**Background**

Freestyle pilots fly small quadcopters through video goggles, with steep climbs, rolls and frequent crashes. Many would rather buy a craft that is assembled and tuned than a kit. We want a ready-built first-person-view freestyle quadcopter in the five-inch propeller class. Pilots supply their own battery and action camera.

**Goals**

- Carry 0.36 kg: a 200 g battery and a 160 g action camera.
- Give a static thrust of at least five times the all-up weight with that payload.
- Run on a 14.8 V four-cell pack, with rotors fit for 30,000 rpm.
- Let the pilot set the flight camera anywhere from level to at least 40° upward.
- Hold the video link while the craft rolls and pitches.
- Let a pilot change a broken corner with hand tools, without soldering or taking out the electronics.
- Keep the rotors off until armed, and stop them on loss of radio signal.

**Constraints**

- 500 craft a year, at a middle price.
- At most 550 g without payload.
- Within 350 × 350 × 130 mm without payload, to fit a backpack.
- Outdoor use in dry weather, with dust and grass.
- The battery is about 75 × 35 × 40 mm.
- Replacement parts must fit common patterns: boards on a 30.5 mm square with M3 screws, motors on four M3 screws on a 16 mm circle, propellers on 5 mm shafts.
- The video unit is 44 × 37.8 × 14.4 mm, with two antenna sockets at its rear. The flight camera is 20 mm wide, with M2 threads in its sides.
- The maker runs a general small-batch shop with metal cutting, sheet work, casting, moulding, printing, heat treatment and finishing. It has the usual suppliers of stock, hardware, electronics and motor components.

**Design reasoning**

## What the payload and the crashes ask

I estimate 453 g empty, so the craft flies at 0.81 kg and weighs 8.0 N. Five times that is 40 N, or 10 N a rotor. I aim for 12 N. Hovering takes 2 N a rotor.

Three load cases follow:

- 12 N upward at each arm's end;
- 30,000 rpm in the propeller and bell;
- a blow at a corner, which will sooner or later break something.

## Discs that pass beside the body

The blades turn level with the electronics bay, so the body's width sets the motor spacing. With the battery strapped down, what the blades pass most closely is the video unit, 18.9 mm each side of centre. The propeller's radius is 65 mm.

| Choice | Taken | Alternative | Why the alternative loses |
|---|---|---|---|
| Motor diagonal | 250 mm, square X | 220 mm | Axes would lie 77.8 mm off centre, 58.9 mm from the video unit's side: the blades would strike it |
| Arms | four separate | one plate with four arms | One break would scrap the plate and strip the craft |
| Battery | on top | underneath | A 40 mm pack would need legs longer than that; mine are 5 mm |
| Frame sheet | phenolic laminate | aluminium | About 88 cm³ × 1.3 g/cm³ adds 115 g and uses up the mass margin |
| Frame sheet | phenolic laminate | carbon-epoxy | Far stiffer and stronger, but dearer, conductive under live boards, and it shadows antennas |

At 250 mm the blades clear the video unit and its ties by more than 4 mm, and neighbouring discs by 47 mm.

## Arms that can be pulled

Each 5 mm arm is gripped between a 2.5 mm deck and a 2 mm clamp plate by two screws. A stack screw passes through an open slot in its root. With the two screws out and the stack screw slackened, the arm slides outward and the boards stay put. One outline serves all corners, because two arms are turned over.

The weakest section is at the outer root screw: 22.8 mm wide less a 3.2 mm hole, 98 mm from the motor. Thrust gives 12 × 98 / (19.6 × 5² / 6) = 14 MPa. At about 120 MPa in bending the arm breaks near 100 N. Full thrust takes an eighth of that, but the stress peak at the hole and fatigue have still to be worked out. For crashes it is poor. I also estimate a natural frequency near 55 Hz, low enough to trouble the flight controller's tuning. Both faults stay open: before release the arms, though not the plates, must be cut in carbon-epoxy to the same outlines, and tested for crashes and vibration.

## The rotors

A direct-drive outrunner needs no gears. A 2450 rpm/V winding gives 60 / (2π × 2450) = 3.9 mN·m an ampere.

| Rotor state | Torque needed | Motor gives |
|---|---|---|
| Hover, full payload | 0.024 N·m (full-thrust torque × 2/12) | 0.07 lasting |
| Full thrust, about 37 A | 0.144 N·m | 0.155 peak |

At 30,000 rpm the winding generates 30,000 / 2450 = 12.2 V, which leaves 2.6 V of the nominal supply to drive current.

Complete motors could be bought. I buy the wound stator, magnets and bearings and make the base, bell and shaft, so that a bent shaft or bell is a spare from our own shop. The magnets sit inside a steel ring. Each presses outward with 0.3 g × 12.5 mm × (3142 rad/s)² = 37 N, so speed does not pull on the glue. The ring's 1.3 mm wall also carries their flux.

Thrust passes from the shaft's lower washer into the lower bearing, and from there to a shoulder in the motor base. At speed a blade of 0.84 g centred 30 mm out pulls 250 N, about 11 MPa at its root.

## A bay 30 mm high

Eight standoffs set the height. The stack screws end 25.5 mm above the deck. The camera body swings on a 12.8 mm radius, with its pivot 14.7 mm above the deck. At 45° the lens rises past the top plate's underside, so that plate has a slot 15 mm wide at the nose.

Two soft cheeks carry the camera. One screw a side is the pivot, and a second runs in a curved slot whose ends limit the tilt. Screw friction holds the setting.

Two antennas stand at the tail, one leaning 22° and one 84° from upright, so that they do not fade together. Moulded as one piece they would need a long core drawn along each lean. The stems are therefore separate mouldings that snap into a printed base.

The top plate alone has room for the action camera but no hold on it. A printed mount therefore stands there, under the screws of the two fore standoffs. Its three fingers take the two-finger foot that is usual on such cameras, and an M5 screw clamps them at the chosen tilt. That screw lies 36 mm ahead of the battery, so a camera about 34 mm deep can lean back 25°. At six times its weight the camera pulls 0.16 × 9.81 × 6 = 9.4 N. Even acting forward, 47 mm above the plate, that gives 9.4 × 47 / (27.6 × 4² / 6) = 6 MPa in the mount's base, against some 40 MPa for printed PA12.

## Pieces, materials and processes

| Piece | Material | Process, and what it asks |
|---|---|---|
| Arms, deck, clamp and top plates | phenolic laminate | routed: flat outlines, rounded inside corners, no tooling |
| Standoffs | aluminium 6061-T6 | turned, anodised |
| Motor bases, bell caps | aluminium 7075-T6 | turned, then milled, anodised |
| Flux rings | mild steel S235 | turned and coated |
| Shafts | stainless steel 420 | turned, hardened, ground on the seats |
| Propellers | PC | injection moulded: 1.1 mm tips, 0.45 mm trailing edges, cored hub |
| Feet, cheeks, antenna stems | TPU | injection moulded: 0.6° draft |
| Mast base | PA12 | printed, sockets drilled to size |
| Action camera mount | PA12 | printed, screw holes drilled to size |
| Battery pad | EPDM | pressed in a flat mould |
| Strap and hook tab; buckle | webbing; stainless 304 | cut and sewn; bent wire |
| Two circuit boards | FR4 | etched and populated |

The camera, video unit, receiver, antennas, connectors and screws are bought.

## Current and cables

The speed controller lies lowest, with the flight controller above it, both on silicone grommets. Each motor has a three-pin plug on its arm, so a corner comes off without solder. The plug is rated 15 A lasting. At 18 A of motor current each pin sees about 0.8 × 18 = 14.4 A. Full thrust brings that to 30 A, the plug's brief limit.

Four motors at 37 A draw 148 A through a 60 A battery plug, so full throttle is for a second or so. There is no fuse; the flight controller reads current and warns the pilot. A pilot can miss a warning, so the firmware must also add up the heat that the current makes in the plugs, and ease the common throttle back until the pack gives 40 A. On a full pack that is 18 A a motor, as the windings then take about 9.4 V: 4 × 18 × 9.4 / 16.8 = 40 A. On 14.8 V it is about 16.5 A, which leaves 4 × 12 × 16.5 / 37 = 21 N, or 2.7 times the weight, so the craft does not drop. How much heat the plugs may take first has to be set on the bench before release. A 1000 µF capacitor stands at the battery pads. The camera's cable threads between the boards and bows aside for tilt slack.

## Building and mending

1. Press ten threaded nuts into the deck, hang the clamp plate on slack stack screws, slide in the arms and tighten from below.
2. Fit standoffs, feet and motors.
3. Lower the soldered speed controller, join and tape the motor plugs, then add the flight controller.
4. Plug the antennas into the video unit on the bench, and lower unit and mast together.
5. Slide the camera and cheeks over the nose standoffs.
6. Close with the top plate, action camera mount, pad and strap. Propellers go on last, after a direction check.

## Against the brief

| Target | Verdict |
|---|---|
| Thrust five times weight with 0.36 kg payload | 48 / 8.0 = 6.0 by estimate; to be tested |
| Carrying the action camera | Met in flight: the mount ahead of the battery sees 6 MPa at six times the camera's weight; its hold in a crash has to be tested |
| 14.8 V | Met: a full pack gives 16.8 V; the motor is rated for that and the capacitor for 35 V, and the video unit gets 9 V from the flight controller. The two boards are to be tested on a full pack |
| 30,000 rpm | Blade pull gives 11 MPa against some 60 for PC; the flux ring sees 14 × 37 / (2π × 10 mm²) + 15 from its own mass = 23 MPa against 235; thrust bending and balance to be tested |
| Tilt, level to 40° | Met: 0 to 45°; grip in a crash to be tested |
| Video link in rolls | To be tested |
| Corner change | Met: cut the tape, part the plug, take out two arm screws and slacken one stack screw; the new plug is taped again |
| Arming and signal loss | To be tested with the firmware |
| 550 g | 453 g estimated; to be weighed |
| 350 × 350 × 130 mm | Met: 307 wide, 313 long with the aft antenna, 106 high to the upright battery plug |
| Dry weather, dust, grass | Bearings are shielded, but boards and motors are open; to be tested |
| Battery, video unit, camera and replacement patterns | Met for size: a 33.4 × 73 mm battery pad; 15.4 mm of unit and foam in a 30 mm bay; cheeks 20.1 mm apart with M2 screws; M3 on a 30.5 mm square and a 16 mm circle; 5 mm shafts. The strap's hold on the battery is to be tested |
| 500 a year, middle price | Not costed; pieces, moulds and labour have to be priced before release |

The weak spots are the arms in a crash, their low natural frequency, and the short time allowed at full throttle. The speed controller also relies on air moving through the open body: I estimate an 8 W loss at 18 A a motor, which it cannot shed in still air. It needs a heat sink, or firmware that also limits the throttle by the board's temperature; neither exists yet. The firmware that eases the throttle back is still to be written and tested before release.

design.py (build123d, millimetres) builds the pieces and their assembly, and ends with product, the parts list, where each made piece names the folder of its shop programs. Its other words: bodies: what moves as one, the first standing still; joins: how the copies of a body hold; joints: a tree, each at 0 in the pose drawn; holds_by: the pair that keeps a setting, or hand, or load; flexible: thin and springy; stops: copies that meet at the end of a range; cables: drawn only; order: each copy with the way it comes from, and how far; show: about six seconds of the product at work; yearly: how many are made in a year; spec: the ratings, loads, sizes and flows of such a product; drives: what moves each axis; tools: tool points with their payload; balances: it walks, flies, swims or balances. Part 1 of 2:

FILE: design.py
"""Five-inch FPV freestyle quadcopter: a true-X plate frame, four 2306 outrunners and a two-board stack."""
from itertools import combinations, product as pairs
from math import acos, asin, atan2, cos, degrees, dist, radians, sin, sqrt, tan

from build123d import *


# ---- Frame. The nose points to -y, so the craft's left is +x.
DIAGONAL = 250
ARM_REACH = DIAGONAL / 2
FOOT_H, ARM_T, DECK_T, STANDOFF_L, TOP_T, PAD_T = 5, 5, 2.5, 30, 2, 2
CLAMP_T = 2
ARM_Z = FOOT_H
CLAMP_Z = ARM_Z - CLAMP_T
DECK_Z = ARM_Z + ARM_T
BAY_Z = DECK_Z + DECK_T
TOP_Z = BAY_Z + STANDOFF_L
PAD_Z = TOP_Z + TOP_T
M3_CLEAR, M3_TAP, M2_CLEAR = 3.2, 2.5, 2.4
STACK_PITCH = 30.5  # the standard square for flight electronics
STACK_HOLES = [(x * STACK_PITCH / 2, y * STACK_PITCH / 2) for y in (-1, 1) for x in (-1, 1)]
NOSE_POST, FORE_POST, AFT_POST, TAIL_POST = (12, -82.5), (14, -37), (14, 24.5), (12, 87)
POSTS = [(side * x, y) for x, y in (NOSE_POST, FORE_POST, AFT_POST, TAIL_POST) for side in (-1, 1)]
LUG_SCREW = (16.8, 7.2)  # each arm is held here and in line with the aft standoffs
ARM_NUTS = [(x * LUG_SCREW[0], y * LUG_SCREW[1]) for y in (-1, 1) for x in (-1, 1)] + [(x * AFT_POST[0], -AFT_POST[1]) for x in (-1, 1)]
PRESS_NUT_HOLE, PRESS_NUT_H, PRESS_NUT_D, PRESS_NUT_SHANK = 4.2, 1.5, 5.56, 1.5  # a KF2-M3 broaching nut, as made for laminates
STANDOFF_D, STANDOFF_THREAD = 5, 9
# Outlines are corners (x, y, radius). The arm lies along x from the craft's centre, its horn toward +y.
ARM_OUTLINE = [(6, -5.8, 1), (12, -11.8, 2), (103, -9.4, 60), (127, -16.2, 14), (138.6, -8, 10), (141.5, 0.5, 20), (145.6, 8.6, 4),
               (140.2, 17, 4), (133, 15.2, 10), (125, 15.2, 20), (103, 9.4, 60), (12, 11.8, 2), (6, 5.8, 1)]
ROOT_SLOT = [(6, 2, 1), (23.6, 2, 1.9), (23.6, -2, 1.9), (6, -2, 1)]  # an arm slides out past the stack screw
LUGS = [(21.3, -18.2, 20), (25.3, -5.2, 3.5), (16.8, 0, 2), (25.3, 5.2, 3.5), (21.3, 18.2, 20)]
DECK_HALF_W, TOP_HALF_W, NOSE_Y, TAIL_Y, WAIST_Y = 16.7, 17.2, -87.5, 91.5, 30
DECK_SIDE = [(DECK_HALF_W, NOSE_Y, 3.5), (DECK_HALF_W, -WAIST_Y, 20), *LUGS, (DECK_HALF_W, WAIST_Y, 20), (DECK_HALF_W, TAIL_Y, 3.5)]
CLAMP_SIDE = [(DECK_HALF_W, -WAIST_Y, 3.5), *LUGS, (DECK_HALF_W, WAIST_Y, 3.5)]
STRAP_W, STRAP_Y, TAIL_BEVEL = 20, 37.5, 3
NOTCH_X, NOTCH_FRONT, NOTCH_REAR = 15.2, STRAP_Y - STRAP_W / 2, STRAP_Y + STRAP_W / 2 + 1  # the tight strap lies in notches of plate and pad, and cannot creep aft
STRAP_NOTCH = [(TOP_HALF_W, NOTCH_FRONT - 0.6, 0.8), (NOTCH_X, NOTCH_FRONT, 1.8), (NOTCH_X, NOTCH_REAR, 1.8), (TOP_HALF_W, NOTCH_REAR + 0.6, 0.8)]
TOP_SIDE = [(7.5, -65, 6), (7.5, NOSE_Y + 0.5, 3), (TOP_HALF_W, NOSE_Y + 0.5, 4), *STRAP_NOTCH,
            (TOP_HALF_W, TAIL_Y - TAIL_BEVEL, 2), (TOP_HALF_W - TAIL_BEVEL, TAIL_Y, 2), (4.8, TAIL_Y, 2), (4.8, 79.6, 4.5)]
CENTRE_HOLE, BAY_WINDOW, WINDOW_R = 9, 18, 3  # air for the boards and the video unit
PAD_HALF_W, PAD_FRONT, PAD_REAR, PAD_SCOOP = 16.7, -13, 60, (0, 5, 13.5)
PAD_NOTCHES, PAD_NOTCH_W, PAD_NOTCH_X, PAD_EDGE = (10.5, AFT_POST[1]), 7, 10.4, 0.9
ACTION_Y, ACTION_Z, ACTION_HALF_W, ACTION_SPAN, ACTION_BASE_T = -50, 12, 17, (-62, -18), 4  # the action camera's screw, and the base of its mount
FINGER_T, FINGER_GAP, FINGER_D, FINGER_BORE = 3, 3.2, 14.7, 5.3  # three fingers take the usual two-finger foot
ACTION_GRIP = 3 * FINGER_T + 2 * FINGER_GAP
FOOT_TOP_D, FOOT_SOLE_D, FOOT_FLOOR, FOOT_NOTCH_W = 24, 20.5, 2, 6.4  # the floor keeps the motor screws 1 mm short of the winding
FOOT_SPIGOT, FOOT_BORE = (6.8, 1.5), 4  # the spigot centres the foot in the arm's middle hole
LIMITER_D, SOFT_GRIP = 4.5, 0.1  # metal sleeves carry the motor screws' load through the soft floor
DRAFT = 0.6  # on the moulded pieces

# ---- Motor
MOUNT_CIRCLE, SHAFT_ROOM = 16, 7  # the standard M3 cross of 22xx and 23xx motors
LEG_W, LEG_T, SHOULDER_D, TUBE_D, TUBE_TOP = 5.5, 3.5, 12, 11, 13
BEARING_BORE, BEARING_D, BEARING_W, BEARING_RING_D = 4, 9, 4, 5.6  # 684ZZ
BEARING_Z, BEARING_LAND_D, BEARING_PRESS = (2, TUBE_TOP - BEARING_W), 7.9, 0.01
STATOR_D, STATOR_H, STATOR_Z, TEETH, TOOTH_W, YOKE_D, SHOE_T, SLOT_GAP = 23, 6, 5.6, 12, 1.7, 13.4, 0.9, 1.4
COIL_R, COIL_WIRE, COIL_LAYERS, COIL_END = 6.8, 0.85, 4, 1.6
POLES, AIR_GAP, MAGNET_H, MAGNET_ARC = 14, 0.25, 6.2, 21
BELL_D, RING_BORE, RING_Z, RING_TOP = 29, 26.4, 5.3, 13  # the ring's wall carries the magnets' flux without saturating
SPIGOT_H, SPIGOT_BORE, RING_PLAY, GLUE_GAP = 1.3, 24.4, 0.02, 0.04  # the flux ring slides onto the cap's spigot, and is bonded there
COMB_H, COMB_PLAY = 1.4, 0.2  # the spigot ends in teeth, which set the magnets' pitch; the play is in degrees
MAGNET_TOP, PUTTY_SIZE = RING_TOP - SPIGOT_H, (1.2, 2.5)
RIM_TOP, RIM_CHAMFER, WEB_T, CAP_HUB_D, CAP_HUB_Z, SEAT_Z = 15, 0.8, 1.3, 11, 14.4, 17.5
SPOKES, SPOKE_W, VENT_RADII, VENT_CORNER = 3, 5.5, (5.8, 12), 1.8
SHAFT_D, SHAFT_TOP, SHAFT_THREAD, SHAFT_BORE, SHAFT_KEEPER_THREAD = 5, 32, 8.5, 2.05, 5  # M5 for the propeller nut; tapped M2.5 from below
SHAFT_PRESS, JOURNAL_PLAY, END_PLAY, FLANGE_D, FLANGE_T = 0.03, 0.006, 0.1, 7, 0.8  # the cap's press fit holds the shaft against the lock nut's drag
SHAFT_END, KEEPER_T = BEARING_Z[0] - END_PLAY, 0.5  # the keeper seats on the shaft, so that its screw does not load the balls
LEAD_IN = 0.3

# ---- Propeller, 130 mm with three blades, about 105 mm pitch
HUB_D, HUB_H, HUB_BORE, BLADES = 13, 7, 5.1, 3
HUB_WALL, HUB_POCKET_ARC = 1.3, 75  # cored from below, between the blades
# Stations of a blade that turns anticlockwise: radius, leading edge (y, z), trailing edge (y, z), thickness
BLADE = [(3.6, (4.2, 4.6), (-4.2, 2.4), 2.6), (9, (6.2, 5.8), (-5, 1), 2.3), (15, (7.2, 6.2), (-4.9, 0), 1.9), (22, (7.8, 5.9), (-4.4, -0.2), 1.6),
         (30, (7.6, 5.1), (-3.8, -0.1), 1.4), (39, (6.6, 4.1), (-3.4, 0), 1.25), (48, (5, 3), (-3.3, 0.1), 1.15), (55, (3.3, 2.1), (-3.5, 0), 1.1),
         (60.5, (1.7, 1.4), (-4.1, -0.1), 1.1), (64.8, (-0.4, 0.9), (-5.2, -0.1), 1.1)]  # the tip keeps 1 mm so that the mould fills
BLADE_EDGE, CAMBER = 0.45, 0.03  # the trailing edge; the nose is round
ROOT_BLEND = 0.8  # between each blade and the hub
# Each rotor: its arm's heading, its hand (1 anticlockwise from above), and where a blade and a vent point
ROTORS = {"front right": (225, 1, 79, 258), "front left": (315, -1, 97, 270), "rear left": (45, 1, 31, 270), "rear right": (135, -1, 42, 230)}

# ---- Camera and its cheeks
CAMERA_W, CAMERA_FRONT, CAMERA_BACK, LENS_D, LENS_FRONT, GLASS_D, PUPIL_D = 20.1, 5, 8, 14.4, 18, 8, 3
PIVOT_Y, PIVOT_Z, TILT, TILT_MOST = -68.5, 27.2, 22, 45
SLOT_RADIUS, CAMERA_THREAD = 5.5, 3.6  # the second screw runs in a curved slot
SLEEVE_D, CHEEK_T, CHEEK_LIP, CHEEK_SLOPE = 8.5, 3, 14.8, 61
SLEEVE_BORE, SLEEVE_FLATS = 5.2, STANDOFF_D - SOFT_GRIP
SLEEVE_L = STANDOFF_L - 0.3  # the plates bear on the standoffs, not on the sleeves
CHEEK_PROFILE = [(0, 0, 0), (10, 0, 2), (21, 5.5, 4), (21, 19, 4), (9, SLEEVE_L, 2), (0, SLEEVE_L, 0)]
WAVE_WASHER = (5, 2.2, 0.5)

# ---- Antenna mast. A stem's root (y, z) and its lean from upright
STEMS = [((81.8, 35.9), 22), ((92, 35.3), 84)]
STEM_L, STEM_D, STEM_BORE, CUP_D, CUP_L, CUP_DEPTH, FLARE_L = 60, 8.4, 5, 16, 8, 7.5, 24
ANTENNA_D, ANTENNA_PROUD, ANTENNA_CONE, ANTENNA_STEM_D, ANTENNA_FOOT = 13.2, 7.8, 8.5, 3.5, 8
MAST_H, MAST_BLOCK_D, MAST_BLOCK_Y, MAST_POCKET = 11.5, 19, 84.5, (12, 4)
MAST_FLOOR = SLEEVE_L - MAST_H
# A mould cannot draw cores at both leans, so each soft stem is a piece of its own and snaps into a base under the top plate
SOCKET_D, SOCKET_SPAN, SOCKET_BOSS_D, BARB, BARB_L = 7, (1, 5), 11, 0.3, 2.5
BASE_BORE, BASE_LIP_D, BASE_LIP_H, BASE_SLIT = 5.3, 4.9, 3, (1.2, 13)
CUP_PLAY, CUP_BEAD, CUP_BEAD_Z, CUP_SLIT = 0.1, 0.45, STEM_L - 1.6, (1.2, 15)  # a bead in the slit cup snaps into the antenna's groove

# ---- Board stack
ESC_T, FC_T, BOARD_HOLE, BOARD_CORNER = 2, 1.6, 4, 3.5
ESC_SIZE, FC_SIZE = (38.6, 42), (38, 38)
TAB_X, TAB_W, BATTERY_PAD, LEAD_HOLE = -27.4, 16.4, (-22.3, 5), 2.8
PHASE_PITCH, PHASE_PAD_Y, PHASE_BEND, PHASE_TURN = 3.9, 18.9, 7.5, 72
PHASE_PADS = [(k + 0.5) * PHASE_PITCH for k in (2, 1, 0)]
NUT_H, GROMMET_D, GROMMET_FLANGE, GROMMET_WAIST = 2.4, 6.6, 4, 1.6  # a 10 mm grommet, as the lock nut squeezes it
GROMMET_H = 2 * GROMMET_FLANGE + GROMMET_WAIST
GROMMET_Z = [BAY_Z + PRESS_NUT_H + k * GROMMET_H for k in range(3)]
ESC_Z, FC_Z = GROMMET_Z[0] + (GROMMET_H - ESC_T) / 2, GROMMET_Z[1] + (GROMMET_H - FC_T) / 2
SH_PITCH, SH_BACK, SH_MOUTH, SH_H, SH_DEPTH, SH_PROUD = 1, 1.7, 2.55, 2.9, 3, 1.6  # JST SH, side entry
ESC_HARNESS_AT, FC_HARNESS_AT, VIDEO_AT, RADIO_AT, USB_AT = (15.6, 5.7), (15.6, -5.7), (4.5, 15.6), (5.5, -15.6), (15.4, 6.2)
PLUG_GRIP = 0.04  # a plug is this much larger than its socket
HARNESS_R, HARNESS_X = 1.1, 22
USB_SIZE = (8.94, 7.35, 3.26)  # USB-C receptacle

# ---- Video unit and receiver
UNIT_SIZE, UNIT_Y, UNIT_EDGE = (37.8, 44, 14.4), 59, 1.5
FOAM_SIZE, FOAM_SPREAD = (20, 10, 1), 16
UNIT_Z = BAY_Z + FOAM_SIZE[2]
COAX_X, COAX_Z, VIDEO_PORT_Z, MMCX_X, MMCX_Z, MMCX_L, COAX_BEND = -5, 23.8, 22, 3.5, 17, 6, 5
COAX_PLUG, COAX_TONGUE = (8, 5, 3), (6.8, 3, 1.6)  # flat enough to pass between the boards
COAX_BOW = (-9, -39, 27)  # the camera's cable bows aside here, which is its slack for the tilt
TIE_W, TIE_T, TIE_HEAD, TIE_HEAD_X, TIE_YS = 2.5, 1, (4.6, 4.6, 3.6), 12, (57.5, 75)
RECEIVER_SIZE, RECEIVER_Y = (20, 11, 3), -47

# ---- Power wiring
PLUG_W, PLUG_H, PLUG_L, PLUG_AT, PLUG_PITCH, PLUG_NOSE, PLUG_CUP = 11.5, 5.3, 12.2, 77.5, 3.5, 5, 3  # MR30
TAPE_SPAN, TAPE_T = (66.5, 87), 0.2
PLUG_SEAM_AT, PLUG_SEAM = 5.6, (1.6, 0.3)  # the tape dips where each half meets its rear cover
LEAD_SLEEVE_SPAN, LEAD_SLEEVE_SIZE, MOTOR_LEAD_D, PHASE_WIRE_D = (103, 112), (7.4, 3), 1.8, 2
LEAD_D, LEAD_CORE_D, LEAD_BARE, LEAD_STRAIGHT = 4.6, 2.4, 5, 20.5  # 12 AWG
XT60_SIZE, XT60_PITCH, XT60_PIN_D, XT60_COVER_L, XT60_FLOOR = (15.6, 8.1, 14.5), 7.2, 3.5, 10, 5
XT60_COLLAR = (2.1, 1.5)  # radius and length of the collar by which a pin is moulded in
XT60 = Plane(origin=(-14.3, 1.4, 81.5), x_dir=(0.3, 0.95, -0.07), z_dir=(0.35, -0.04, 0.94))
CAP_D, CAP_L, CAP_X, CAP_LEG_D, CAP_LEG_PITCH, CAP_RISE = 10, 20, -29, 0.6, 5, 2.3
CAP_HOLE_X, CAP_HOLE = -26, 0.9  # its legs are cranked into plated holes of their own
CAP_SLEEVE_SPAN, CAP_SLEEVE_T, CAP_SLEEVE_NECK = (5, 20), 0.25, 2

# ---- Battery strap: its middle line runs round these circles (x, z, radius; negative turns clockwise)
STRAP_T, STRAP_EYE, STRAP_TAIL, STRAP_END, STRAP_FLAP, STRAP_CORNER = 1.5, 215, 4.8, 194, 2, 3.5
HOOK_TAB_T, HOOK_TAB_SPAN, STITCH_SPAN, STITCH_W = 0.8, (151, 192), (153, 162), 15
STRAP_CURLS = [(22.2, 40.6, 2.3), (-6.5, -0.2, 52), (-26.6, 40.2, 7.5), (17, 18.7, -10), (29.5, 27.3, 4.5), (13.5, 27.1, 20), (-6.5, -0.2, 53.7)]
BUCKLE_WIRE, BUCKLE_SIZE, BUCKLE_CORNER, BUCKLE_DROOP, BUCKLE_GAP = 2.5, (10, 26), 3, 45, 0.6

MID = (Align.CENTER, Align.CENTER, Align.MIN)
HANG = (Align.CENTER, Align.CENTER, Align.MAX)


def outline(corners, plane=Plane.XY):
    """A face through corners (x, y, radius)."""
    with BuildSketch(plane) as sketch:
        with BuildLine():
            Polyline([c[:2] for c in corners], close=True)
        make_face()
        for x, y, r in corners:
            if r:
                fillet(sketch.vertices().sort_by_distance((x, y, 0))[0], r)
    return sketch.sketch


def both_sides(side):
    return side + [(-x, y, r) for x, y, r in reversed(side)]


def section(points):
    """Half a round piece's section, from points (radius, height)."""
    return outline([(r, z, 0) for r, z in points], Plane.XZ)


def along_arm(x, y):
    """A place on the rear left arm, in the arm's own axes."""
    return (x + y) / sqrt(2), (y - x) / sqrt(2)


def arm_half_width(x):
    (x0, y0, _), (x1, y1, _) = ARM_OUTLINE[1:3]
    return -(y0 + (y1 - y0) * (x - x0) / (x1 - x0))


ARM_ROOT_HOLES = [along_arm(*p) for p in (LUG_SCREW, AFT_POST)]
MOTOR_HOLES = [(MOUNT_CIRCLE / 2 * cos(radians(a)), MOUNT_CIRCLE / 2 * sin(radians(a))) for a in (45, 135, 225, 315)]


# ---- Frame pieces
def make_arm():
    with BuildPart() as arm:
        extrude(outline(ARM_OUTLINE + ROOT_SLOT), ARM_T, dir=(0, 0, 1))
        with Locations(*ARM_ROOT_HOLES):
            Hole(M3_CLEAR / 2)
        with Locations((ARM_REACH, 0)):
            Hole(SHAFT_ROOM / 2)
            with Locations(*MOTOR_HOLES):
                Hole(M3_CLEAR / 2)
    return arm.part


def make_lower_deck():
    with BuildPart() as deck:
        extrude(outline(both_sides(DECK_SIDE)), DECK_T, dir=(0, 0, 1))
        with BuildSketch():
            Circle(CENTRE_HOLE / 2)
            with Locations((0, UNIT_Y)):
                RectangleRounded(BAY_WINDOW, BAY_WINDOW, WINDOW_R)
        extrude(amount=DECK_T, mode=Mode.SUBTRACT)
        with Locations(*POSTS):
            Hole(M3_CLEAR / 2)
        with Locations(*ARM_NUTS, *STACK_HOLES):
            Hole(PRESS_NUT_HOLE / 2)
    return deck.part


def make_clamp_plate():
    with BuildPart() as plate:
        extrude(outline(both_sides(CLAMP_SIDE)), CLAMP_T, dir=(0, 0, 1))
        Hole(CENTRE_HOLE / 2)
        with Locations(*ARM_NUTS, *POSTS[4:6], *STACK_HOLES):
            Hole(M3_CLEAR / 2)
    return plate.part


def make_top_plate():
    with BuildPart() as plate:
        extrude(outline(both_sides(TOP_SIDE)), TOP_T, dir=(0, 0, 1))
        with Locations(*POSTS):
            Hole(M3_CLEAR / 2)
    return plate.part


def make_standoff():
    with BuildPart() as standoff:
        Cylinder(STANDOFF_D / 2, STANDOFF_L, align=MID)
        chamfer(standoff.edges().filter_by(GeomType.CIRCLE), LEAD_IN)
        Hole(M3_TAP / 2)
        Cylinder(3 / 2, STANDOFF_THREAD, align=MID, mode=Mode.SUBTRACT)
        with Locations((0, 0, STANDOFF_L)):
            Cylinder(3 / 2, STANDOFF_THREAD, align=HANG, mode=Mode.SUBTRACT)
    return standoff.part


def make_foot():
    spigot_r, spigot_h = FOOT_SPIGOT[0] / 2, FOOT_SPIGOT[1]
    with BuildPart() as foot:
        Cone(FOOT_SOLE_D / 2, FOOT_TOP_D / 2, FOOT_H, align=MID)
        fillet(foot.edges().group_by(Axis.Z)[0], 1)
        with BuildSketch():
            with PolarLocations(MOUNT_CIRCLE, 4, 45):
                SlotCenterToCenter(MOUNT_CIRCLE, FOOT_NOTCH_W)
        extrude(amount=FOOT_H - FOOT_FLOOR, taper=DRAFT, mode=Mode.SUBTRACT)
        with Locations((0, 0, FOOT_H)):
            Cone(spigot_r, spigot_r - LEAD_IN, spigot_h, align=MID)
        Cone(FOOT_BORE / 2 + LEAD_IN, FOOT_BORE / 2, FOOT_H + spigot_h, align=MID, mode=Mode.SUBTRACT)
        with Locations(*MOTOR_HOLES):
            Hole((LIMITER_D - SOFT_GRIP) / 2)
    return foot.part


def pad_corners():
    front, rear = ([(y + way * PAD_NOTCH_W / 2) for y in PAD_NOTCHES] for way in (-1, 1))
    round_end, corner = PAD_NOTCH_W / 2 - 0.1, PAD_EDGE + 0.3
    side = [(PAD_HALF_W - 3, PAD_FRONT, corner), (PAD_HALF_W, PAD_FRONT, corner)]
    for y0, y1, edge in zip(front, rear, (PAD_HALF_W, NOTCH_X)):
        side += [(PAD_HALF_W, y0, corner), (PAD_NOTCH_X, y0, round_end), (PAD_NOTCH_X, y1, round_end), (edge, y1, corner)]
    side += [(NOTCH_X, NOTCH_REAR, corner), (PAD_HALF_W, NOTCH_REAR + 1, corner), (PAD_HALF_W, PAD_REAR, 3)]
    return [PAD_SCOOP, *both_sides(side)]


def make_battery_pad():
    with BuildPart() as pad:
        extrude(outline(pad_corners()), PAD_T, dir=(0, 0, 1))
        fillet(pad.edges().group_by(Axis.Z)[-1], PAD_EDGE)
    return pad.part


def make_action_camera_mount():
    r, (front, rear) = FINGER_D / 2, ACTION_SPAN
    with BuildPart() as mount:
        extrude(outline(both_sides([(ACTION_HALF_W, front, 4), (ACTION_HALF_W, rear, 4)])), ACTION_BASE_T, dir=(0, 0, 1))
        with Locations(*POSTS[2:4]):
            Hole(M3_CLEAR / 2)
        for k in (-1, 0, 1):
            side = Plane.YZ.offset(k * (FINGER_T + FINGER_GAP) - FINGER_T / 2)
            extrude(outline([(ACTION_Y - r, 0, 0), (ACTION_Y + r, 0, 0), (ACTION_Y + r, ACTION_Z + r, r - 0.1), (ACTION_Y - r, ACTION_Z + r, r - 0.1)], side), FINGER_T, dir=(1, 0, 0))
        with Locations(Pos(0, ACTION_Y, ACTION_Z) * Rot(0, 90, 0)):
            Cylinder(FINGER_BORE / 2, 2 * ACTION_HALF_W, mode=Mode.SUBTRACT)
    return mount.part


def drafted(length):
    return length * tan(radians(DRAFT))


def sleeve_core():
    """The room in a sleeve: a drafted bore with three flats, one of them aft, and a lead-in below."""
    mouth = SLEEVE_BORE / 2 + drafted(STANDOFF_L)
    with BuildPart() as core:
        Cone(mouth, SLEEVE_BORE / 2, STANDOFF_L, align=MID)
        with BuildSketch():
            RegularPolygon(SLEEVE_FLATS / 2, 3, major_radius=False, rotation=30, align=Align.NONE)
        extrude(amount=STANDOFF_L, mode=Mode.INTERSECT)
        Cone(mouth + LEAD_IN, SLEEVE_FLATS / 2 - 0.1, 1.5, align=MID)
    return core.part


def make_left_cheek():
    """About the nose standoff's axis, on the deck."""
    inner = CAMERA_W / 2 - NOSE_POST[0]
    pivot = (PIVOT_Y - NOSE_POST[1], PIVOT_Z - BAY_Z)
    play = degrees((M2_CLEAR - 2) / 2 / SLOT_RADIUS)
    with BuildPart() as cheek:
        Cylinder(SLEEVE_D / 2, SLEEVE_L, align=MID)
        extrude(outline(CHEEK_PROFILE, Plane.YZ.offset(inner)), CHEEK_T, dir=(1, 0, 0))
        split(bisect_by=Plane((0, -SLEEVE_D / 2, CHEEK_LIP)).rotated((CHEEK_SLOPE, 0, 0)), keep=Keep.BOTTOM)
        add(sleeve_core(), mode=Mode.SUBTRACT)
        with BuildSketch(Plane.YZ.offset(inner)):
            with Locations(pivot):
                Circle(M2_CLEAR / 2)
            with BuildLine():
                swing = CenterArc(pivot, SLOT_RADIUS, 270 - TILT_MOST + play, TILT_MOST - 2 * play, mode=Mode.PRIVATE)
            SlotArc(swing, M2_CLEAR)
        extrude(amount=CHEEK_T, mode=Mode.SUBTRACT)
    return cheek.part


def make_right_cheek():
    with BuildPart() as cheek:
        add(mirror(make_left_cheek(), Plane.YZ, mode=Mode.PRIVATE))
    return cheek.part


def stem_place(stem):
    (y, z), lean = stem
    return Pos(0, y, z) * Rot(-lean, 0, 0)


def stem_in_base(stem):
    return Pos(0, -TAIL_POST[1], -BAY_Z) * stem_place(stem)


def stem_core():
    """The room in a stem: the bore, the cup with its bead, and the cup's slit."""
    cup_r, floor_z = ANTENNA_D / 2 + CUP_PLAY, STEM_L - CUP_DEPTH
    root_z, neck_z, (slit_w, slit_l) = SOCKET_SPAN[0] - BARB_L, floor_z - ANTENNA_CONE, CUP_SLIT
    with BuildPart() as core:
        revolve(section([(0, root_z), (STEM_BORE / 2 - drafted(neck_z - root_z), root_z), (STEM_BORE / 2, neck_z), (cup_r, floor_z), (cup_r + drafted(CUP_DEPTH), CUP_BEAD_Z - 0.7),
                         (cup_r - CUP_BEAD, CUP_BEAD_Z - 0.3), (cup_r - CUP_BEAD, CUP_BEAD_Z + 0.3), (cup_r + LEAD_IN, STEM_L), (0, STEM_L)]))
        extrude(outline(both_sides([(slit_w / 2, STEM_L - slit_l, slit_w / 2 - 0.1), (slit_w / 2 + drafted(slit_l), STEM_L, 0)]), Plane.XZ), CUP_D / 2 + 0.5, dir=(0, 1, 0))
    return core.part


def make_antenna_mast():
    """One stem, along z from its root."""
    cup_z, neck_z, (barb_z, seat_z), spigot = STEM_L - CUP_L, STEM_L - CUP_L - FLARE_L, SOCKET_SPAN, SOCKET_D / 2
    with BuildPart() as mast:
        with BuildSketch(Plane.XZ):
            with BuildLine():
                Polyline((STEM_D / 2, neck_z), (STEM_D / 2, seat_z), (spigot, seat_z), (spigot, barb_z), (spigot + BARB, barb_z), (spigot + BARB, barb_z - 0.5),
                         (spigot - 0.2, barb_z - BARB_L), (0, barb_z - BARB_L), (0, STEM_L), (CUP_D / 2, STEM_L), (CUP_D / 2, cup_z))
                Bezier((CUP_D / 2, cup_z), (CUP_D / 2, cup_z - 4), (STEM_D / 2, cup_z - 6), (STEM_D / 2, neck_z))
            make_face()
        revolve()
        add(stem_core(), mode=Mode.SUBTRACT)
    return mast.part


def make_mast_base():
    """About the middle between the tail standoffs, on the deck."""
    (barb_z, seat_z), room, middle = SOCKET_SPAN, STEM_D / 2 + 0.2, (0, MAST_BLOCK_Y - TAIL_POST[1])
    with BuildPart() as socket:
        revolve(section([(0, -3), (SOCKET_D / 2 + 2 * BARB, -3), (SOCKET_D / 2 + 2 * BARB, barb_z), (SOCKET_D / 2, barb_z), (SOCKET_D / 2, seat_z - LEAD_IN),
                         (SOCKET_D / 2 + LEAD_IN, seat_z), (room, seat_z), (room, seat_z + 5), (0, seat_z + 5)]))
    with BuildPart() as bore:
        lip, top = BASE_LIP_D / 2, BASE_BORE / 2
        revolve(section([(0, 0), (lip + 0.4, 0), (lip, 0.8), (lip, BASE_LIP_H - 0.5), (top, BASE_LIP_H), (top, SLEEVE_L), (0, SLEEVE_L)]))
        Box(BASE_SLIT[0], SLEEVE_D, BASE_SLIT[1], align=MID)
    with BuildPart() as base:
        with BuildSketch(Plane.XY.offset(MAST_FLOOR)):
            with GridLocations(2 * TAIL_POST[0], 0, 2, 1):
                Circle(SLEEVE_D / 2)
            with Locations(middle):
                Circle(MAST_BLOCK_D / 2)
            make_hull()
        extrude(amount=MAST_H)
        with Locations(stem_in_base(STEMS[1])):
            Cylinder(SOCKET_BOSS_D / 2, 2 * seat_z)
        with Locations(*map(stem_in_base, STEMS)):
            add(socket.part, mode=Mode.SUBTRACT)
        with Locations((*middle, MAST_FLOOR)):  # the cables turn down here
            Cylinder(MAST_POCKET[0] / 2, 2 * MAST_POCKET[1], mode=Mode.SUBTRACT)
        with GridLocations(2 * TAIL_POST[0], 0, 2, 1):  # the sleeves reach the deck
            Cylinder(SLEEVE_D / 2 - 0.1, MAST_FLOOR, align=MID)
            add(bore.part, mode=Mode.SUBTRACT)
    return base.part


def strap_headings():
    """The heading of each straight run of the strap, from the tail of its eye to its free end."""
    runs = [degrees(atan2(b[1] - a[1], b[0] - a[0]) + asin((a[2] - b[2]) / dist(a[:2], b[:2]))) for a, b in zip(STRAP_CURLS, STRAP_CURLS[1:])]
    return [runs[0] - STRAP_EYE, *runs, STRAP_END]


def strap_point(curl, heading, out=0, ahead=0):
    x, z, r = curl
    a = radians(heading)
    return x + (r + out) * sin(a) + ahead * cos(a), z - (r + out) * cos(a) + ahead * sin(a)


def strap_turns():
    """Each curl, with the heading into it and the angle that it turns."""
    ways = strap_headings()
    return [(c, a, (b - a) % 360 if c[2] > 0 else -((a - b) % 360)) for c, a, b in zip(STRAP_CURLS, ways, ways[1:])]


def end_corners(webbing, end):
    """The two short edges of the webbing's end at (x, z)."""
    return [webbing.edges().sort_by_distance((end[0], side * STRAP_W / 2, end[1]))[0] for side in (-1, 1)]


def make_battery_strap():
    with BuildPart() as strap:
        with BuildSketch(Plane.XZ):
            with BuildLine():
                ends = []
                for out in (-STRAP_T / 2, STRAP_T / 2):
                    start = last = strap_point(STRAP_CURLS[0], strap_headings()[0], out, -STRAP_TAIL)
                    for curl, way, turn in strap_turns():
                        arc = [strap_point(curl, way + turn * part, out) for part in (0, 0.5, 1)]
                        Line(last, arc[0])
                        ThreePointArc(*arc)
                        last = arc[2]
                    end = strap_point(STRAP_CURLS[-1], STRAP_END, out, STRAP_FLAP)
                    Line(last, end)
                    ends.append((start, end))
                for across in zip(*ends):
                    Line(*across)
            make_face()
        extrude(amount=STRAP_W / 2, both=True)
        fillet(end_corners(strap, strap_point(STRAP_CURLS[-1], STRAP_END, 0, STRAP_FLAP)), STRAP_CORNER)
    return strap.part


def make_hook_tab():
    """The patch of hook tape that is sewn onto the strap's free end."""
    with BuildPart() as tab:
        with BuildSketch(Plane.XZ):
            with BuildLine():
                arcs = [[strap_point(STRAP_CURLS[-1], way, STRAP_T / 2 + out) for way in (HOOK_TAB_SPAN[0], sum(HOOK_TAB_SPAN) / 2, HOOK_TAB_SPAN[1])] for out in (0, HOOK_TAB_T)]
                for arc in arcs:
                    ThreePointArc(*arc)
                for end in (0, 2):
                    Line(arcs[0][end], arcs[1][end])
            make_face()
        extrude(amount=STRAP_W / 2, both=True)
        fillet(end_corners(tab, strap_point(STRAP_CURLS[-1], HOOK_TAB_SPAN[1], (STRAP_T + HOOK_TAB_T) / 2)), STRAP_CORNER)
    return tab.part


def make_buckle():
    """A wire ring, butted in the middle of the bar that the strap's eye holds."""
    length, half = BUCKLE_SIZE[0], BUCKLE_SIZE[1] / 2
    with BuildPart() as buckle:
        with BuildLine() as ring:
            FilletPolyline((0, BUCKLE_GAP / 2), (0, half), (length, half), (length, -half), (0, -half), (0, -BUCKLE_GAP / 2), radius=BUCKLE_CORNER)
        with BuildSketch(Plane.XZ.offset(-BUCKLE_GAP / 2)):
            Circle(BUCKLE_WIRE / 2)
        sweep(path=ring.wire())
    return buckle.part


# ---- Motor pieces, each about the motor's axis with z = 0 on the arm
def base_outline():
    """Four round-ended legs, with hollows between them that run out at the screws."""
    r, half = MOUNT_CIRCLE / 2, LEG_W / 2
    with BuildSketch() as cross:
        Rectangle(2 * r, 2 * r, rotation=45)
        with PolarLocations(r * sqrt(2), 4):
            Circle(r - half, mode=Mode.SUBTRACT)
        with Locations(*MOTOR_HOLES):
            Circle(half)
    return cross.sketch


def make_motor_base():
    seat, land, tube = (BEARING_D - BEARING_PRESS) / 2, BEARING_LAND_D / 2, (TUBE_D - GLUE_GAP) / 2
    with BuildPart() as base:
        extrude(base_outline(), LEG_T)
        revolve(section([(0, LEG_T), (SHOULDER_D / 2, LEG_T), (SHOULDER_D / 2, STATOR_Z), (tube, STATOR_Z),
                         (tube, TUBE_TOP - LEAD_IN), (tube - LEAD_IN, TUBE_TOP), (0, TUBE_TOP)]))
        revolve(section([(0, 0), (seat + LEAD_IN, 0), (seat, LEAD_IN), (seat, BEARING_Z[0] + BEARING_W), (land, BEARING_Z[0] + BEARING_W),
                         (land, BEARING_Z[1]), (seat, BEARING_Z[1]), (seat, TUBE_TOP - LEAD_IN), (seat + LEAD_IN, TUBE_TOP), (0, TUBE_TOP)]), mode=Mode.SUBTRACT)
        with Locations(*MOTOR_HOLES):
            Cylinder(3 / 2, LEG_T, align=MID, mode=Mode.SUBTRACT)
    return base.part


def vent_outline():
    """The windows between the cap's spokes; the first faces +x."""
    with BuildSketch() as vents:
        Circle(VENT_RADII[1])
        Circle(VENT_RADII[0], mode=Mode.SUBTRACT)
        with PolarLocations(BELL_D / 4, SPOKES, 180 / SPOKES):
            Rectangle(BELL_D / 2, SPOKE_W, mode=Mode.SUBTRACT)
        fillet(vents.vertices(), VENT_CORNER)
    return vents.sketch


def cap_profile():
    """The cap's section (radius, height): its underside from the bore outward, and its top from the rim inward."""
    bore, spigot, low = SHAFT_D / 2, (RING_BORE - RING_PLAY) / 2, MAGNET_TOP - COMB_H
    under = [(bore, CAP_HUB_Z + LEAD_IN), (bore + LEAD_IN, CAP_HUB_Z), (CAP_HUB_D / 2, CAP_HUB_Z), (SPIGOT_BORE / 2, RIM_TOP - WEB_T), (SPIGOT_BORE / 2, low)]
    rim = [(spigot - LEAD_IN, low), (spigot, low + LEAD_IN), (spigot, RING_TOP), (BELL_D / 2, RING_TOP), (BELL_D / 2, RIM_TOP - RIM_CHAMFER)]
    top = [(BELL_D / 2 - RIM_CHAMFER, RIM_TOP), (SPIGOT_BORE / 2, RIM_TOP), (CAP_HUB_D / 2, SEAT_Z - WEB_T), (CAP_HUB_D / 2, SEAT_Z), (bore, SEAT_Z)]
    return under, rim, top


def magnet_seat(inner, outer):
    """The corners of the gap between two teeth, from one radius to another; the first gap faces +x."""
    half = radians(MAGNET_ARC + COMB_PLAY) / 2
    return [(r * cos(half), side * r * sin(half)) for r, side in ((inner, -1), (outer, -1), (outer, 1), (inner, 1))]


def make_bell_cap():
    under, rim, top = cap_profile()
    with BuildPart() as cap:
        revolve(section(under + rim + top))
        extrude(vent_outline(), SEAT_Z, mode=Mode.SUBTRACT)
        with BuildSketch(Plane.XY.offset(MAGNET_TOP)):
            with PolarLocations(0, POLES):
                Polygon(*magnet_seat(SPIGOT_BORE / 2 - 1, BELL_D / 2), align=None)
        extrude(amount=-COMB_H, mode=Mode.SUBTRACT)
    return cap.part


def make_flux_ring():
    with BuildPart() as ring:
        with BuildSketch(Plane.XY.offset(RING_Z)):
            Circle(BELL_D / 2)
            Circle(RING_BORE / 2, mode=Mode.SUBTRACT)
        extrude(amount=RING_TOP - RING_Z)
    return ring.part


def shaft_profile(stock=0):
    """The shaft's outside (radius, height): from the journal's end to the flange, and from there to the thread's end. stock: left on the ground seats."""
    journal, fit, stud = (BEARING_BORE - JOURNAL_PLAY) / 2 + stock, (SHAFT_D + SHAFT_PRESS) / 2 + stock, SHAFT_D / 2
    lower = [(journal - LEAD_IN - stock, SHAFT_END), (journal, SHAFT_END + LEAD_IN + stock), (journal, TUBE_TOP), (BEARING_RING_D / 2, TUBE_TOP),
             (BEARING_RING_D / 2, CAP_HUB_Z - FLANGE_T), (FLANGE_D / 2, CAP_HUB_Z - FLANGE_T)]
    upper = [(FLANGE_D / 2, CAP_HUB_Z), (fit, CAP_HUB_Z), (fit, SEAT_Z - 0.4), (stud, SEAT_Z - 0.1), (stud, SHAFT_TOP - 0.6), (stud - 0.6, SHAFT_TOP)]
    return lower, upper


def make_motor_shaft():
    lower, upper = shaft_profile()
    with BuildPart() as shaft:
        revolve(section([(SHAFT_BORE / 2, SHAFT_END), *lower, *upper, (SHAFT_BORE / 2, SHAFT_TOP)]))
        with Locations((0, 0, SHAFT_END)):
            Cylinder(2.5 / 2, SHAFT_KEEPER_THREAD, align=MID, mode=Mode.SUBTRACT)
    return shaft.part


def make_magnet():
    inner, outer, low = STATOR_D / 2 + AIR_GAP, (RING_BORE - GLUE_GAP) / 2, MAGNET_TOP - MAGNET_H
    with BuildPart() as magnet:
        revolve(section([(inner, low), (outer, low), (outer, MAGNET_TOP), (inner, MAGNET_TOP)]), revolution_arc=MAGNET_ARC)
    return magnet.part


def make_balancing_putty():
    """A dab between two magnets. The balancing machine sets the place and size of each"""
    (depth, height), outer, low = PUTTY_SIZE, (RING_BORE - GLUE_GAP) / 2, MAGNET_TOP - MAGNET_H
    with BuildPart() as dab:
        revolve(section([(outer - depth, low), (outer, low), (outer, low + height), (outer - depth, low + height)]), revolution_arc=360 / POLES - MAGNET_ARC)
    return dab.part


def make_stator_core():
    with BuildPart() as core:
        with BuildSketch(Plane.XY.offset(STATOR_Z)):
            Circle(STATOR_D / 2)
            Circle(STATOR_D / 2 - SHOE_T, mode=Mode.SUBTRACT)
            with PolarLocations(STATOR_D / 2, TEETH, 180 / TEETH):
                Rectangle(4 * SHOE_T, SLOT_GAP, mode=Mode.SUBTRACT)
            with PolarLocations((STATOR_D - SHOE_T) / 4, TEETH):
                Rectangle((STATOR_D - SHOE_T) / 2, TOOTH_W)
            Circle(YOKE_D / 2)
            Circle(TUBE_D / 2, mode=Mode.SUBTRACT)
        extrude(amount=STATOR_H)
    return core.part


def make_stator_winding():
    middle = STATOR_Z + STATOR_H / 2
    with BuildPart() as coil:
        for turn in range(COIL_LAYERS):
            with BuildSketch(Plane.YZ.offset(COIL_R + turn * COIL_WIRE)):
                with Locations((0, middle)):
                    RectangleRounded(3.3 + 0.45 * turn, STATOR_H + 2 * COIL_END - 0.5 * (turn % 2), 1.4)
                    Rectangle(TOOTH_W, STATOR_H, mode=Mode.SUBTRACT)
            extrude(amount=COIL_WIRE)
    with BuildPart() as winding:
        with BuildSketch(Plane.XY.offset(STATOR_Z - COIL_END + 0.3)):  # the links from coil to coil
            Circle(COIL_R + 0.5)
            Circle(COIL_R - 0.4, mode=Mode.SUBTRACT)
        extrude(amount=COIL_WIRE)
        with PolarLocations(0, TEETH):
            add(coil.part)
    return winding.part


def make_bearing_inner():
    with BuildPart() as ring:
        Cylinder(BEARING_RING_D / 2, BEARING_W, align=MID)
        Hole(BEARING_BORE / 2)
    return ring.part


def make_bearing_outer():
    inner, outer, shield = BEARING_RING_D / 2 + 0.05, BEARING_D / 2, BEARING_D / 2 - 0.8
    with BuildPart() as ring:
        revolve(section([(inner, 0.3), (shield, 0.3), (shield, 0), (outer, 0), (outer, BEARING_W), (shield, BEARING_W),
                         (shield, BEARING_W - 0.3), (inner, BEARING_W - 0.3)]))
    return ring.part


# ---- Propellers
def blade_line(station, hand, part, side=0):
    """A point of a blade's section, from the trailing edge (0) to the leading edge (1): on its back (1), middle line (0) or face (-1)."""
    x, (y1, z1), (y0, z0), thick = station
    fore, swell = 3 * part - 2, 4 * part * (1 - part)  # fore runs from the thickest place, a third of the chord behind the round nose
    foil = thick * sqrt(1 - fore ** 2) if fore > 0 else thick + (thick - BLADE_EDGE) * (fore / 2) ** 3
    half = foil / 2 * dist((y0, z0), (y1, z1)) / (y1 - y0)
    return Vector(x, hand * (y0 + (y1 - y0) * part), z0 + (z1 - z0) * part + CAMBER * (y1 - y0) * swell + side * half)


def blade_section(station, hand):
    """One curve from the trailing edge over the back, round the nose and along the face."""
    steps = [k / 7 for k in range(-7, 8)]
    points = [blade_line(station, hand, 1 - t * t, 1 if t < 0 else -1) for t in steps]
    return Face(Wire([Edge.make_spline(points, parameters=steps), Edge.make_line(points[-1], points[0])]))


def propeller(hand):
    lean = drafted(HUB_H)
    with BuildLine() as pocket:
        CenterArc((0, 0), (HUB_D + HUB_BORE) / 4, -HUB_POCKET_ARC / 2, HUB_POCKET_ARC)
    with BuildPart() as blade:
        loft([blade_section(station, hand) for station in BLADE])
    with BuildPart() as prop:
        revolve(section([(HUB_BORE / 2 + lean, 0), (HUB_D / 2, 0), (HUB_D / 2 - lean, HUB_H), (HUB_BORE / 2, HUB_H)]).rotate(Axis.Z, 180))
        with PolarLocations(0, BLADES):
            add(blade.part)
        fillet(prop.edges().filter_by(GeomType.BSPLINE).filter_by(lambda edge: (edge @ 0.5).length < HUB_D < edge.length), ROOT_BLEND)
        with BuildSketch():
            with PolarLocations(0, BLADES, 180 / BLADES):
                SlotArc(pocket.line.edge(), (HUB_D - HUB_BORE) / 2 - 2 * HUB_WALL + 2 * lean)
        extrude(amount=HUB_H - HUB_WALL, taper=DRAFT, mode=Mode.SUBTRACT)
    return prop.part


def make_propeller_ccw():
    return propeller(1)


def make_propeller_cw():
    return propeller(-1)


# ---- Boards
def make_speed_controller():
    x, y, tab = ESC_SIZE[0] / 2, ESC_SIZE[1] / 2, TAB_W / 2
    with BuildPart() as board:
        extrude(outline([(x, -y, BOARD_CORNER), (x, y, BOARD_CORNER), (-x, y, BOARD_CORNER), (-x, tab, 1), (TAB_X, tab, 1.5),
                         (TAB_X, -tab, 1.5), (-x, -tab, 1), (-x, -y, BOARD_CORNER)]), ESC_T, dir=(0, 0, 1))
        with Locations(BATTERY_PAD, (BATTERY_PAD[0], -BATTERY_PAD[1])):
            Hole(LEAD_HOLE / 2)
        with Locations((CAP_HOLE_X, -CAP_LEG_PITCH / 2), (CAP_HOLE_X, CAP_LEG_PITCH / 2)):
            Hole(CAP_HOLE / 2)
        with Locations(*STACK_HOLES):
            Hole(BOARD_HOLE / 2)
    return board.part


def make_flight_controller():
    with BuildPart() as board:
        with BuildSketch():
            RectangleRounded(*FC_SIZE, BOARD_CORNER)
        extrude(amount=FC_T)
        with Locations(*STACK_HOLES):
            Hole(BOARD_HOLE / 2)
    return board.part


# ---- Bought pieces
def make_button_screw(length, d=3, head_d=5.7, head_h=1.65, key=2):
    """ISO 7380"""
    with BuildPart() as screw:
        with BuildSketch(Plane.XZ):
            with BuildLine():
                Polyline((0.66 * key, head_h), (0, head_h), (0, -length), (0.38 * d, -length), (d / 2, 0.12 * d - length), (d / 2, 0), (head_d / 2, 0), (head_d / 2, 0.15 * head_h))
                RadiusArc((head_d / 2, 0.15 * head_h), (0.66 * key, head_h), -0.55 * head_d)
            make_face()
        revolve()
        with BuildSketch(Plane.XY.offset(head_h)):
            RegularPolygon(key / 2, 6, major_radius=False)
        extrude(amount=-0.65 * head_h, mode=Mode.SUBTRACT)
    return screw.part


def make_camera_screw():
    """ISO 4762 M2 x 6"""
    with BuildPart() as screw:
        revolve(section([(0, -6), (0.76, -6), (1, -5.76), (1, 0), (1.9, 0), (1.9, 1.8), (1.7, 2), (0, 2)]))
        with BuildSketch(Plane.XY.offset(2)):
            RegularPolygon(1.5 / 2, 6, major_radius=False)
        extrude(amount=-1.1, mode=Mode.SUBTRACT)
    return screw.part


def make_wave_washer():
    with BuildPart() as washer:
        Cylinder(WAVE_WASHER[0] / 2, WAVE_WASHER[2], align=MID)
        Hole(WAVE_WASHER[1] / 2)
    return washer.part


def make_lock_nut():
    """ISO 10511 M3"""
    with BuildPart() as nut:
        with BuildSketch():
            RegularPolygon(5.5 / 2, 6, major_radius=False)
        extrude(amount=NUT_H)
        revolve(section([(1.5, 0), (2.7, 0), (3.3, 0.35), (3.3, NUT_H - 0.35), (2.7, NUT_H), (1.5, NUT_H)]), mode=Mode.INTERSECT)
        revolve(outline([(1.5, NUT_H, 0), (2.6, NUT_H, 0), (2.6, 4, 0.4), (1.5, 4, 0)], Plane.XZ))
    return nut.part


def make_press_nut():
    """The knurl on its shank, 4.68 across, cuts its own splines into the laminate and is drawn plain"""
    shank, body = (PRESS_NUT_HOLE + PLUG_GRIP) / 2, PRESS_NUT_D / 2
    with BuildPart() as nut:
        revolve(section([(1.5, -PRESS_NUT_SHANK), (shank - 0.2, -PRESS_NUT_SHANK), (shank, 0.2 - PRESS_NUT_SHANK), (shank, 0), (body, 0), (body, PRESS_NUT_H), (1.5, PRESS_NUT_H)]))
    return nut.part


def make_foot_sleeve():
    with BuildPart() as sleeve:
        Cylinder(LIMITER_D / 2, FOOT_FLOOR, align=MID)
        Hole(M3_CLEAR / 2)
    return sleeve.part


def make_propeller_nut():
    with BuildPart() as nut:
        with BuildSketch():
            RegularPolygon(8 / 2, 6, major_radius=False)
        extrude(amount=4.6)
        revolve(section([(0, 0), (4.7, 0), (4.7, 4.1), (3.9, 4.6), (0, 4.6)]), mode=Mode.INTERSECT)
        revolve(outline([(0, 0, 0), (5.9, 0, 0), (5.9, 0.7, 0.3), (3.8, 1.6, 0), (3.8, 6.2, 0.9), (0, 6.2, 0)], Plane.XZ))
        Hole(SHAFT_D / 2)
    return nut.part


def make_shaft_washer():
    with BuildPart() as washer:
        Cylinder(BEARING_RING_D / 2, KEEPER_T, align=MID)
        Hole(2.7 / 2)
    return washer.part


def make_grommet():
    flange, waist, top = GROMMET_D / 2, BOARD_HOLE / 2, GROMMET_FLANGE + GROMMET_WAIST
    with BuildPart() as grommet:
        revolve(outline([(1.55, 0, 0), (flange, 0, 0.8), (flange, GROMMET_FLANGE, 0.3), (waist, GROMMET_FLANGE, 0), (waist, top, 0),
                         (flange, top, 0.3), (flange, GROMMET_H, 0.8), (1.55, GROMMET_H, 0)], Plane.XZ))
    return grommet.part

def make_camera_body():
    """About its pivot, looking along -y."""
    with BuildPart() as body:
        with BuildSketch(Plane.XZ.offset(-CAMERA_BACK)):
            RectangleRounded(CAMERA_W, CAMERA_W, 2)
        extrude(amount=CAMERA_BACK + CAMERA_FRONT)
        chamfer(body.faces().sort_by(Axis.Y)[0].edges(), 0.4)
        with Locations(Plane.XZ.offset(CAMERA_FRONT)):
            Cone(LENS_D / 2 + 0.4, LENS_D / 2 - 0.4, 3, align=MID)
            with GridLocations(14.6, 15.4, 2, 2):  # the heads of the case screws
                Cylinder(1.5, 1, align=HANG, mode=Mode.SUBTRACT)
                with Locations((0, 0, -1)):
                    Cylinder(1.2, 0.7, align=MID)
                for turn in (45, 135):
                    Box(1.5, 0.35, 0.7, rotation=(0, 0, turn), align=HANG, mode=Mode.SUBTRACT)
        with Locations((0, 3.5, CAMERA_W / 2)):
            with GridLocations(1.8, 0, 9, 1):  # cooling ribs
                Box(0.8, 10, 1, mode=Mode.SUBTRACT)
        for side in (1, -1):
            with BuildSketch(Plane.YZ.offset(side * CAMERA_W / 2)):
                with Locations((0, 0), (0, -SLOT_RADIUS)):
                    Circle(1)
            extrude(amount=-side * CAMERA_THREAD, mode=Mode.SUBTRACT)
    return body.part


def make_camera_lens():
    """Along z from the camera's pivot."""
    r = LENS_D / 2
    with BuildPart() as lens:
        revolve(section([(0, CAMERA_FRONT + 3), (r - 0.4, CAMERA_FRONT + 3), (r - 0.4, CAMERA_FRONT + 5), (r - 1.4, CAMERA_FRONT + 5),
                         (r - 1.4, LENS_FRONT - 5), (r, LENS_FRONT - 4.4), (r, LENS_FRONT - 0.6), (r - 0.6, LENS_FRONT),
                         (GLASS_D / 2 + 0.4, LENS_FRONT), (GLASS_D / 2, LENS_FRONT - 0.5), (GLASS_D / 2, LENS_FRONT - 2), (PUPIL_D / 2 + 1, LENS_FRONT - 2),
                         (PUPIL_D / 2, LENS_FRONT - 3), (0, LENS_FRONT - 3)]))
        with Locations((0, 0, CAMERA_FRONT + 3)):  # the ribs of the focus lock ring
            with PolarLocations(r - 0.4, 24):
                Box(0.6, 0.7, 2, align=MID, mode=Mode.SUBTRACT)
    return lens.part


def make_camera_glass():
    with BuildPart() as glass:
        with BuildSketch(Plane.XZ):
            with BuildLine():
                Polyline((0, LENS_FRONT), (0, LENS_FRONT - 2), (GLASS_D / 2, LENS_FRONT - 2), (GLASS_D / 2, LENS_FRONT - 1))
                TangentArc((0, LENS_FRONT), (GLASS_D / 2, LENS_FRONT - 1), tangent=(1, 0))
            make_face()
        revolve()
    return glass.part


def make_video_unit():
    w, length, h = UNIT_SIZE
    with BuildPart() as unit:
        Box(w, length, h, align=MID)
        fillet(unit.edges().filter_by(Axis.Y), UNIT_EDGE)
        with Locations((0, 0, h)):
            with GridLocations(3, 0, 9, 1):  # cooling ribs
                Box(1.4, length - 8, 1.6, mode=Mode.SUBTRACT)
        with BuildSketch(Plane.XZ.offset(-length / 2)):  # two MMCX sockets
            with Locations((-MMCX_X, MMCX_Z - UNIT_Z), (MMCX_X, MMCX_Z - UNIT_Z)):
                Circle(1.2)
        extrude(amount=3, mode=Mode.SUBTRACT)
        with BuildSketch(Plane.XZ.offset(length / 2)):  # the camera's socket and the six-way socket
            with Locations((COAX_X, COAX_Z - UNIT_Z)):
                Rectangle(COAX_TONGUE[0], COAX_TONGUE[2])
            with Locations((VIDEO_AT[0], VIDEO_PORT_Z - UNIT_Z)):
                Rectangle(6 * SH_PITCH + 0.8, SH_H - 1)
        extrude(amount=-SH_DEPTH, mode=Mode.SUBTRACT)
        with BuildSketch(Plane.YZ.offset(w / 2)):  # USB-C socket and card slot
            with Locations((-9, h / 2)):
                SlotOverall(8.4, 2.6)
            with Locations((8, h / 2)):
                Rectangle(12, 1.2)
        extrude(amount=-5, mode=Mode.SUBTRACT)
    return unit.part


def make_camera_plug():
    """On the end of the camera's cable. Its tongue points to +y."""
    with BuildPart() as plug:
        Box(*COAX_PLUG, align=(Align.CENTER, Align.MAX, Align.CENTER))
        fillet(plug.edges().filter_by(Axis.Y), 0.6)
        Box(COAX_TONGUE[0] + PLUG_GRIP, *COAX_TONGUE[1:], align=(Align.CENTER, Align.MIN, Align.CENTER))
    return plug.part


def tie_outline(grown):
    """Drawn tight round the video unit and the deck."""
    side, top = UNIT_SIZE[0] / 2 + grown, UNIT_Z + UNIT_SIZE[2] + grown
    return outline(both_sides([(DECK_HALF_W + 0.6 * grown, DECK_Z - grown, grown), (side, UNIT_Z, grown), (side, top, UNIT_EDGE + grown)]), Plane.XZ)


def make_cable_tie():
    with BuildPart() as tie:
        extrude(tie_outline(TIE_T), TIE_W / 2, both=True)
        extrude(tie_outline(0), TIE_W / 2, both=True, mode=Mode.SUBTRACT)
        with Locations((TIE_HEAD_X, 0, UNIT_Z + UNIT_SIZE[2])):
            Box(*TIE_HEAD, align=MID)
    return tie.part


def make_antenna():
    r, groove, floor_z = ANTENNA_D / 2, ANTENNA_D / 2 + CUP_PLAY - CUP_BEAD, STEM_L - CUP_DEPTH
    with BuildPart() as antenna:
        revolve(outline([(0, ANTENNA_FOOT, 0), (ANTENNA_STEM_D / 2, ANTENNA_FOOT, 0), (ANTENNA_STEM_D / 2, floor_z - ANTENNA_CONE, 0), (STEM_BORE / 2, floor_z - ANTENNA_CONE, 0),
                         (r, floor_z, 0), (r, CUP_BEAD_Z - 0.7, 0), (groove, CUP_BEAD_Z - 0.35, 0), (groove, CUP_BEAD_Z + 0.5, 0), (r, CUP_BEAD_Z + 1.3, 0),
                         (r, STEM_L + ANTENNA_PROUD, 2), (0, STEM_L + ANTENNA_PROUD, 0)], Plane.XZ))
    return antenna.part


def make_antenna_plug():
    """MMCX, straight, so that it passes through the mast's stem. Its pin points to -y."""
    with BuildPart() as plug:
        with Locations(Plane.XZ):
            Cylinder(2.41 / 2, 3, align=MID)
            Cylinder(3.5 / 2, 3.5, align=HANG)
            Cylinder(2.2 / 2, MMCX_L, align=HANG)
    return plug.part


def make_receiver():
    with BuildPart() as receiver:
        Box(*RECEIVER_SIZE, align=MID)
        fillet(receiver.edges().filter_by(Axis.X), 0.8)
        with Locations((-6.5, 0, RECEIVER_SIZE[2])):  # ceramic aerial
            Box(3, 3, 4, align=MID)
    return receiver.part


def make_foam_tape():
    with BuildPart() as tape:
        with BuildSketch():
            RectangleRounded(*FOAM_SIZE[:2], 1)
        extrude(amount=FOAM_SIZE[2])
    return tape.part


def make_socket(ways):
    """JST SH socket on z = 0, its mouth toward -y."""
    with BuildPart() as socket:
        with Locations((0, (SH_BACK - SH_MOUTH) / 2)):
            Box(ways * SH_PITCH + 2, SH_BACK + SH_MOUTH, SH_H, align=MID)
        with Locations((0, SH_DEPTH / 2 - SH_MOUTH, SH_H / 2)):
            Box(ways * SH_PITCH + 0.8, SH_DEPTH, SH_H - 1, mode=Mode.SUBTRACT)
    return socket.part


def make_plug(ways):
    """JST SH plug, where it sits in its socket."""
    with BuildPart() as plug:
        with Locations((0, SH_DEPTH / 2 - SH_MOUTH, SH_H / 2)):
            Box(ways * SH_PITCH + 0.8 + PLUG_GRIP, SH_DEPTH, SH_H - 1)
        with Locations((0, -SH_MOUTH - SH_PROUD / 2, SH_H / 2)):
            Box(ways * SH_PITCH + 2, SH_PROUD, SH_H - 0.4)
    return plug.part


def make_usb_socket():
    w, length, h = USB_SIZE
    with BuildPart() as socket:
        with BuildSketch(Plane.XZ.offset(-length / 2)):
            with Locations((0, h / 2)):
                RectangleRounded(w, h, 1.3)
        extrude(amount=length)
        with BuildSketch(Plane.XZ.offset(length / 2)):
            with Locations((0, h / 2)):
                RectangleRounded(w - 0.6, h - 0.7, 1.1)
                Rectangle(6.7, 0.7, mode=Mode.SUBTRACT)
        extrude(amount=-6.2, mode=Mode.SUBTRACT)
    return socket.part


def motor_connector(way):
    """Half of an MR30 pair, from the mating face along x: the socket (-1) has a nose, the plug (1) the shroud for it."""
    with BuildPart() as half:
        with BuildSketch(Plane.YZ):
            RectangleRounded(PLUG_W, PLUG_H, 2)
        extrude(amount=way * PLUG_L)
        with BuildSketch(Plane.YZ):
            RectangleRounded(PLUG_W - 1.6 - way * PLUG_GRIP / 2, PLUG_H - 1.6 - way * PLUG_GRIP / 2, 1.2)
            with GridLocations(PLUG_PITCH, 0, 3, 1):
                Circle(0.75, mode=Mode.SUBTRACT)
        extrude(amount=PLUG_NOSE, mode=Mode.ADD if way < 0 else Mode.SUBTRACT)
        with BuildSketch(Plane.YZ.offset(way * PLUG_L)):
            with GridLocations(PLUG_PITCH, 0, 3, 1):
                RectangleRounded(2.8, 3.2, 0.9)
        extrude(amount=-way * PLUG_CUP, mode=Mode.SUBTRACT)
        with Locations((way * PLUG_SEAM_AT, 0, PLUG_H / 2 - PLUG_SEAM[1])):
            Box(PLUG_SEAM[0], PLUG_W, PLUG_SEAM[1], align=MID, mode=Mode.SUBTRACT)
    return half.part


def make_motor_socket():
    return motor_connector(-1)


def make_motor_plug():
    return motor_connector(1)


def tape_section(x, dip, grown):
    half, top = arm_half_width(x) + grown, ARM_T + PLUG_H + grown - dip
    return outline(both_sides([(half, -grown, 0), (half, ARM_T + grown / 2, 0), (PLUG_W / 2 - 0.25 + grown / 2, top, 2 + grown)]), Plane.YZ.offset(x))


def make_arm_tape():
    width, depth = PLUG_SEAM
    seams = [(PLUG_AT + way * PLUG_SEAM_AT + k * width / 2, 0 if k else depth) for way in (-1, 1) for k in (-1, 0, 1)]
    stations = [(TAPE_SPAN[0], 0), *seams, (TAPE_SPAN[1], 0)]
    with BuildPart() as tape:
        loft([tape_section(x, dip, TAPE_T) for x, dip in stations], ruled=True)
        loft([tape_section(x, dip, 0) for x, dip in stations], ruled=True, mode=Mode.SUBTRACT)
    return tape.part
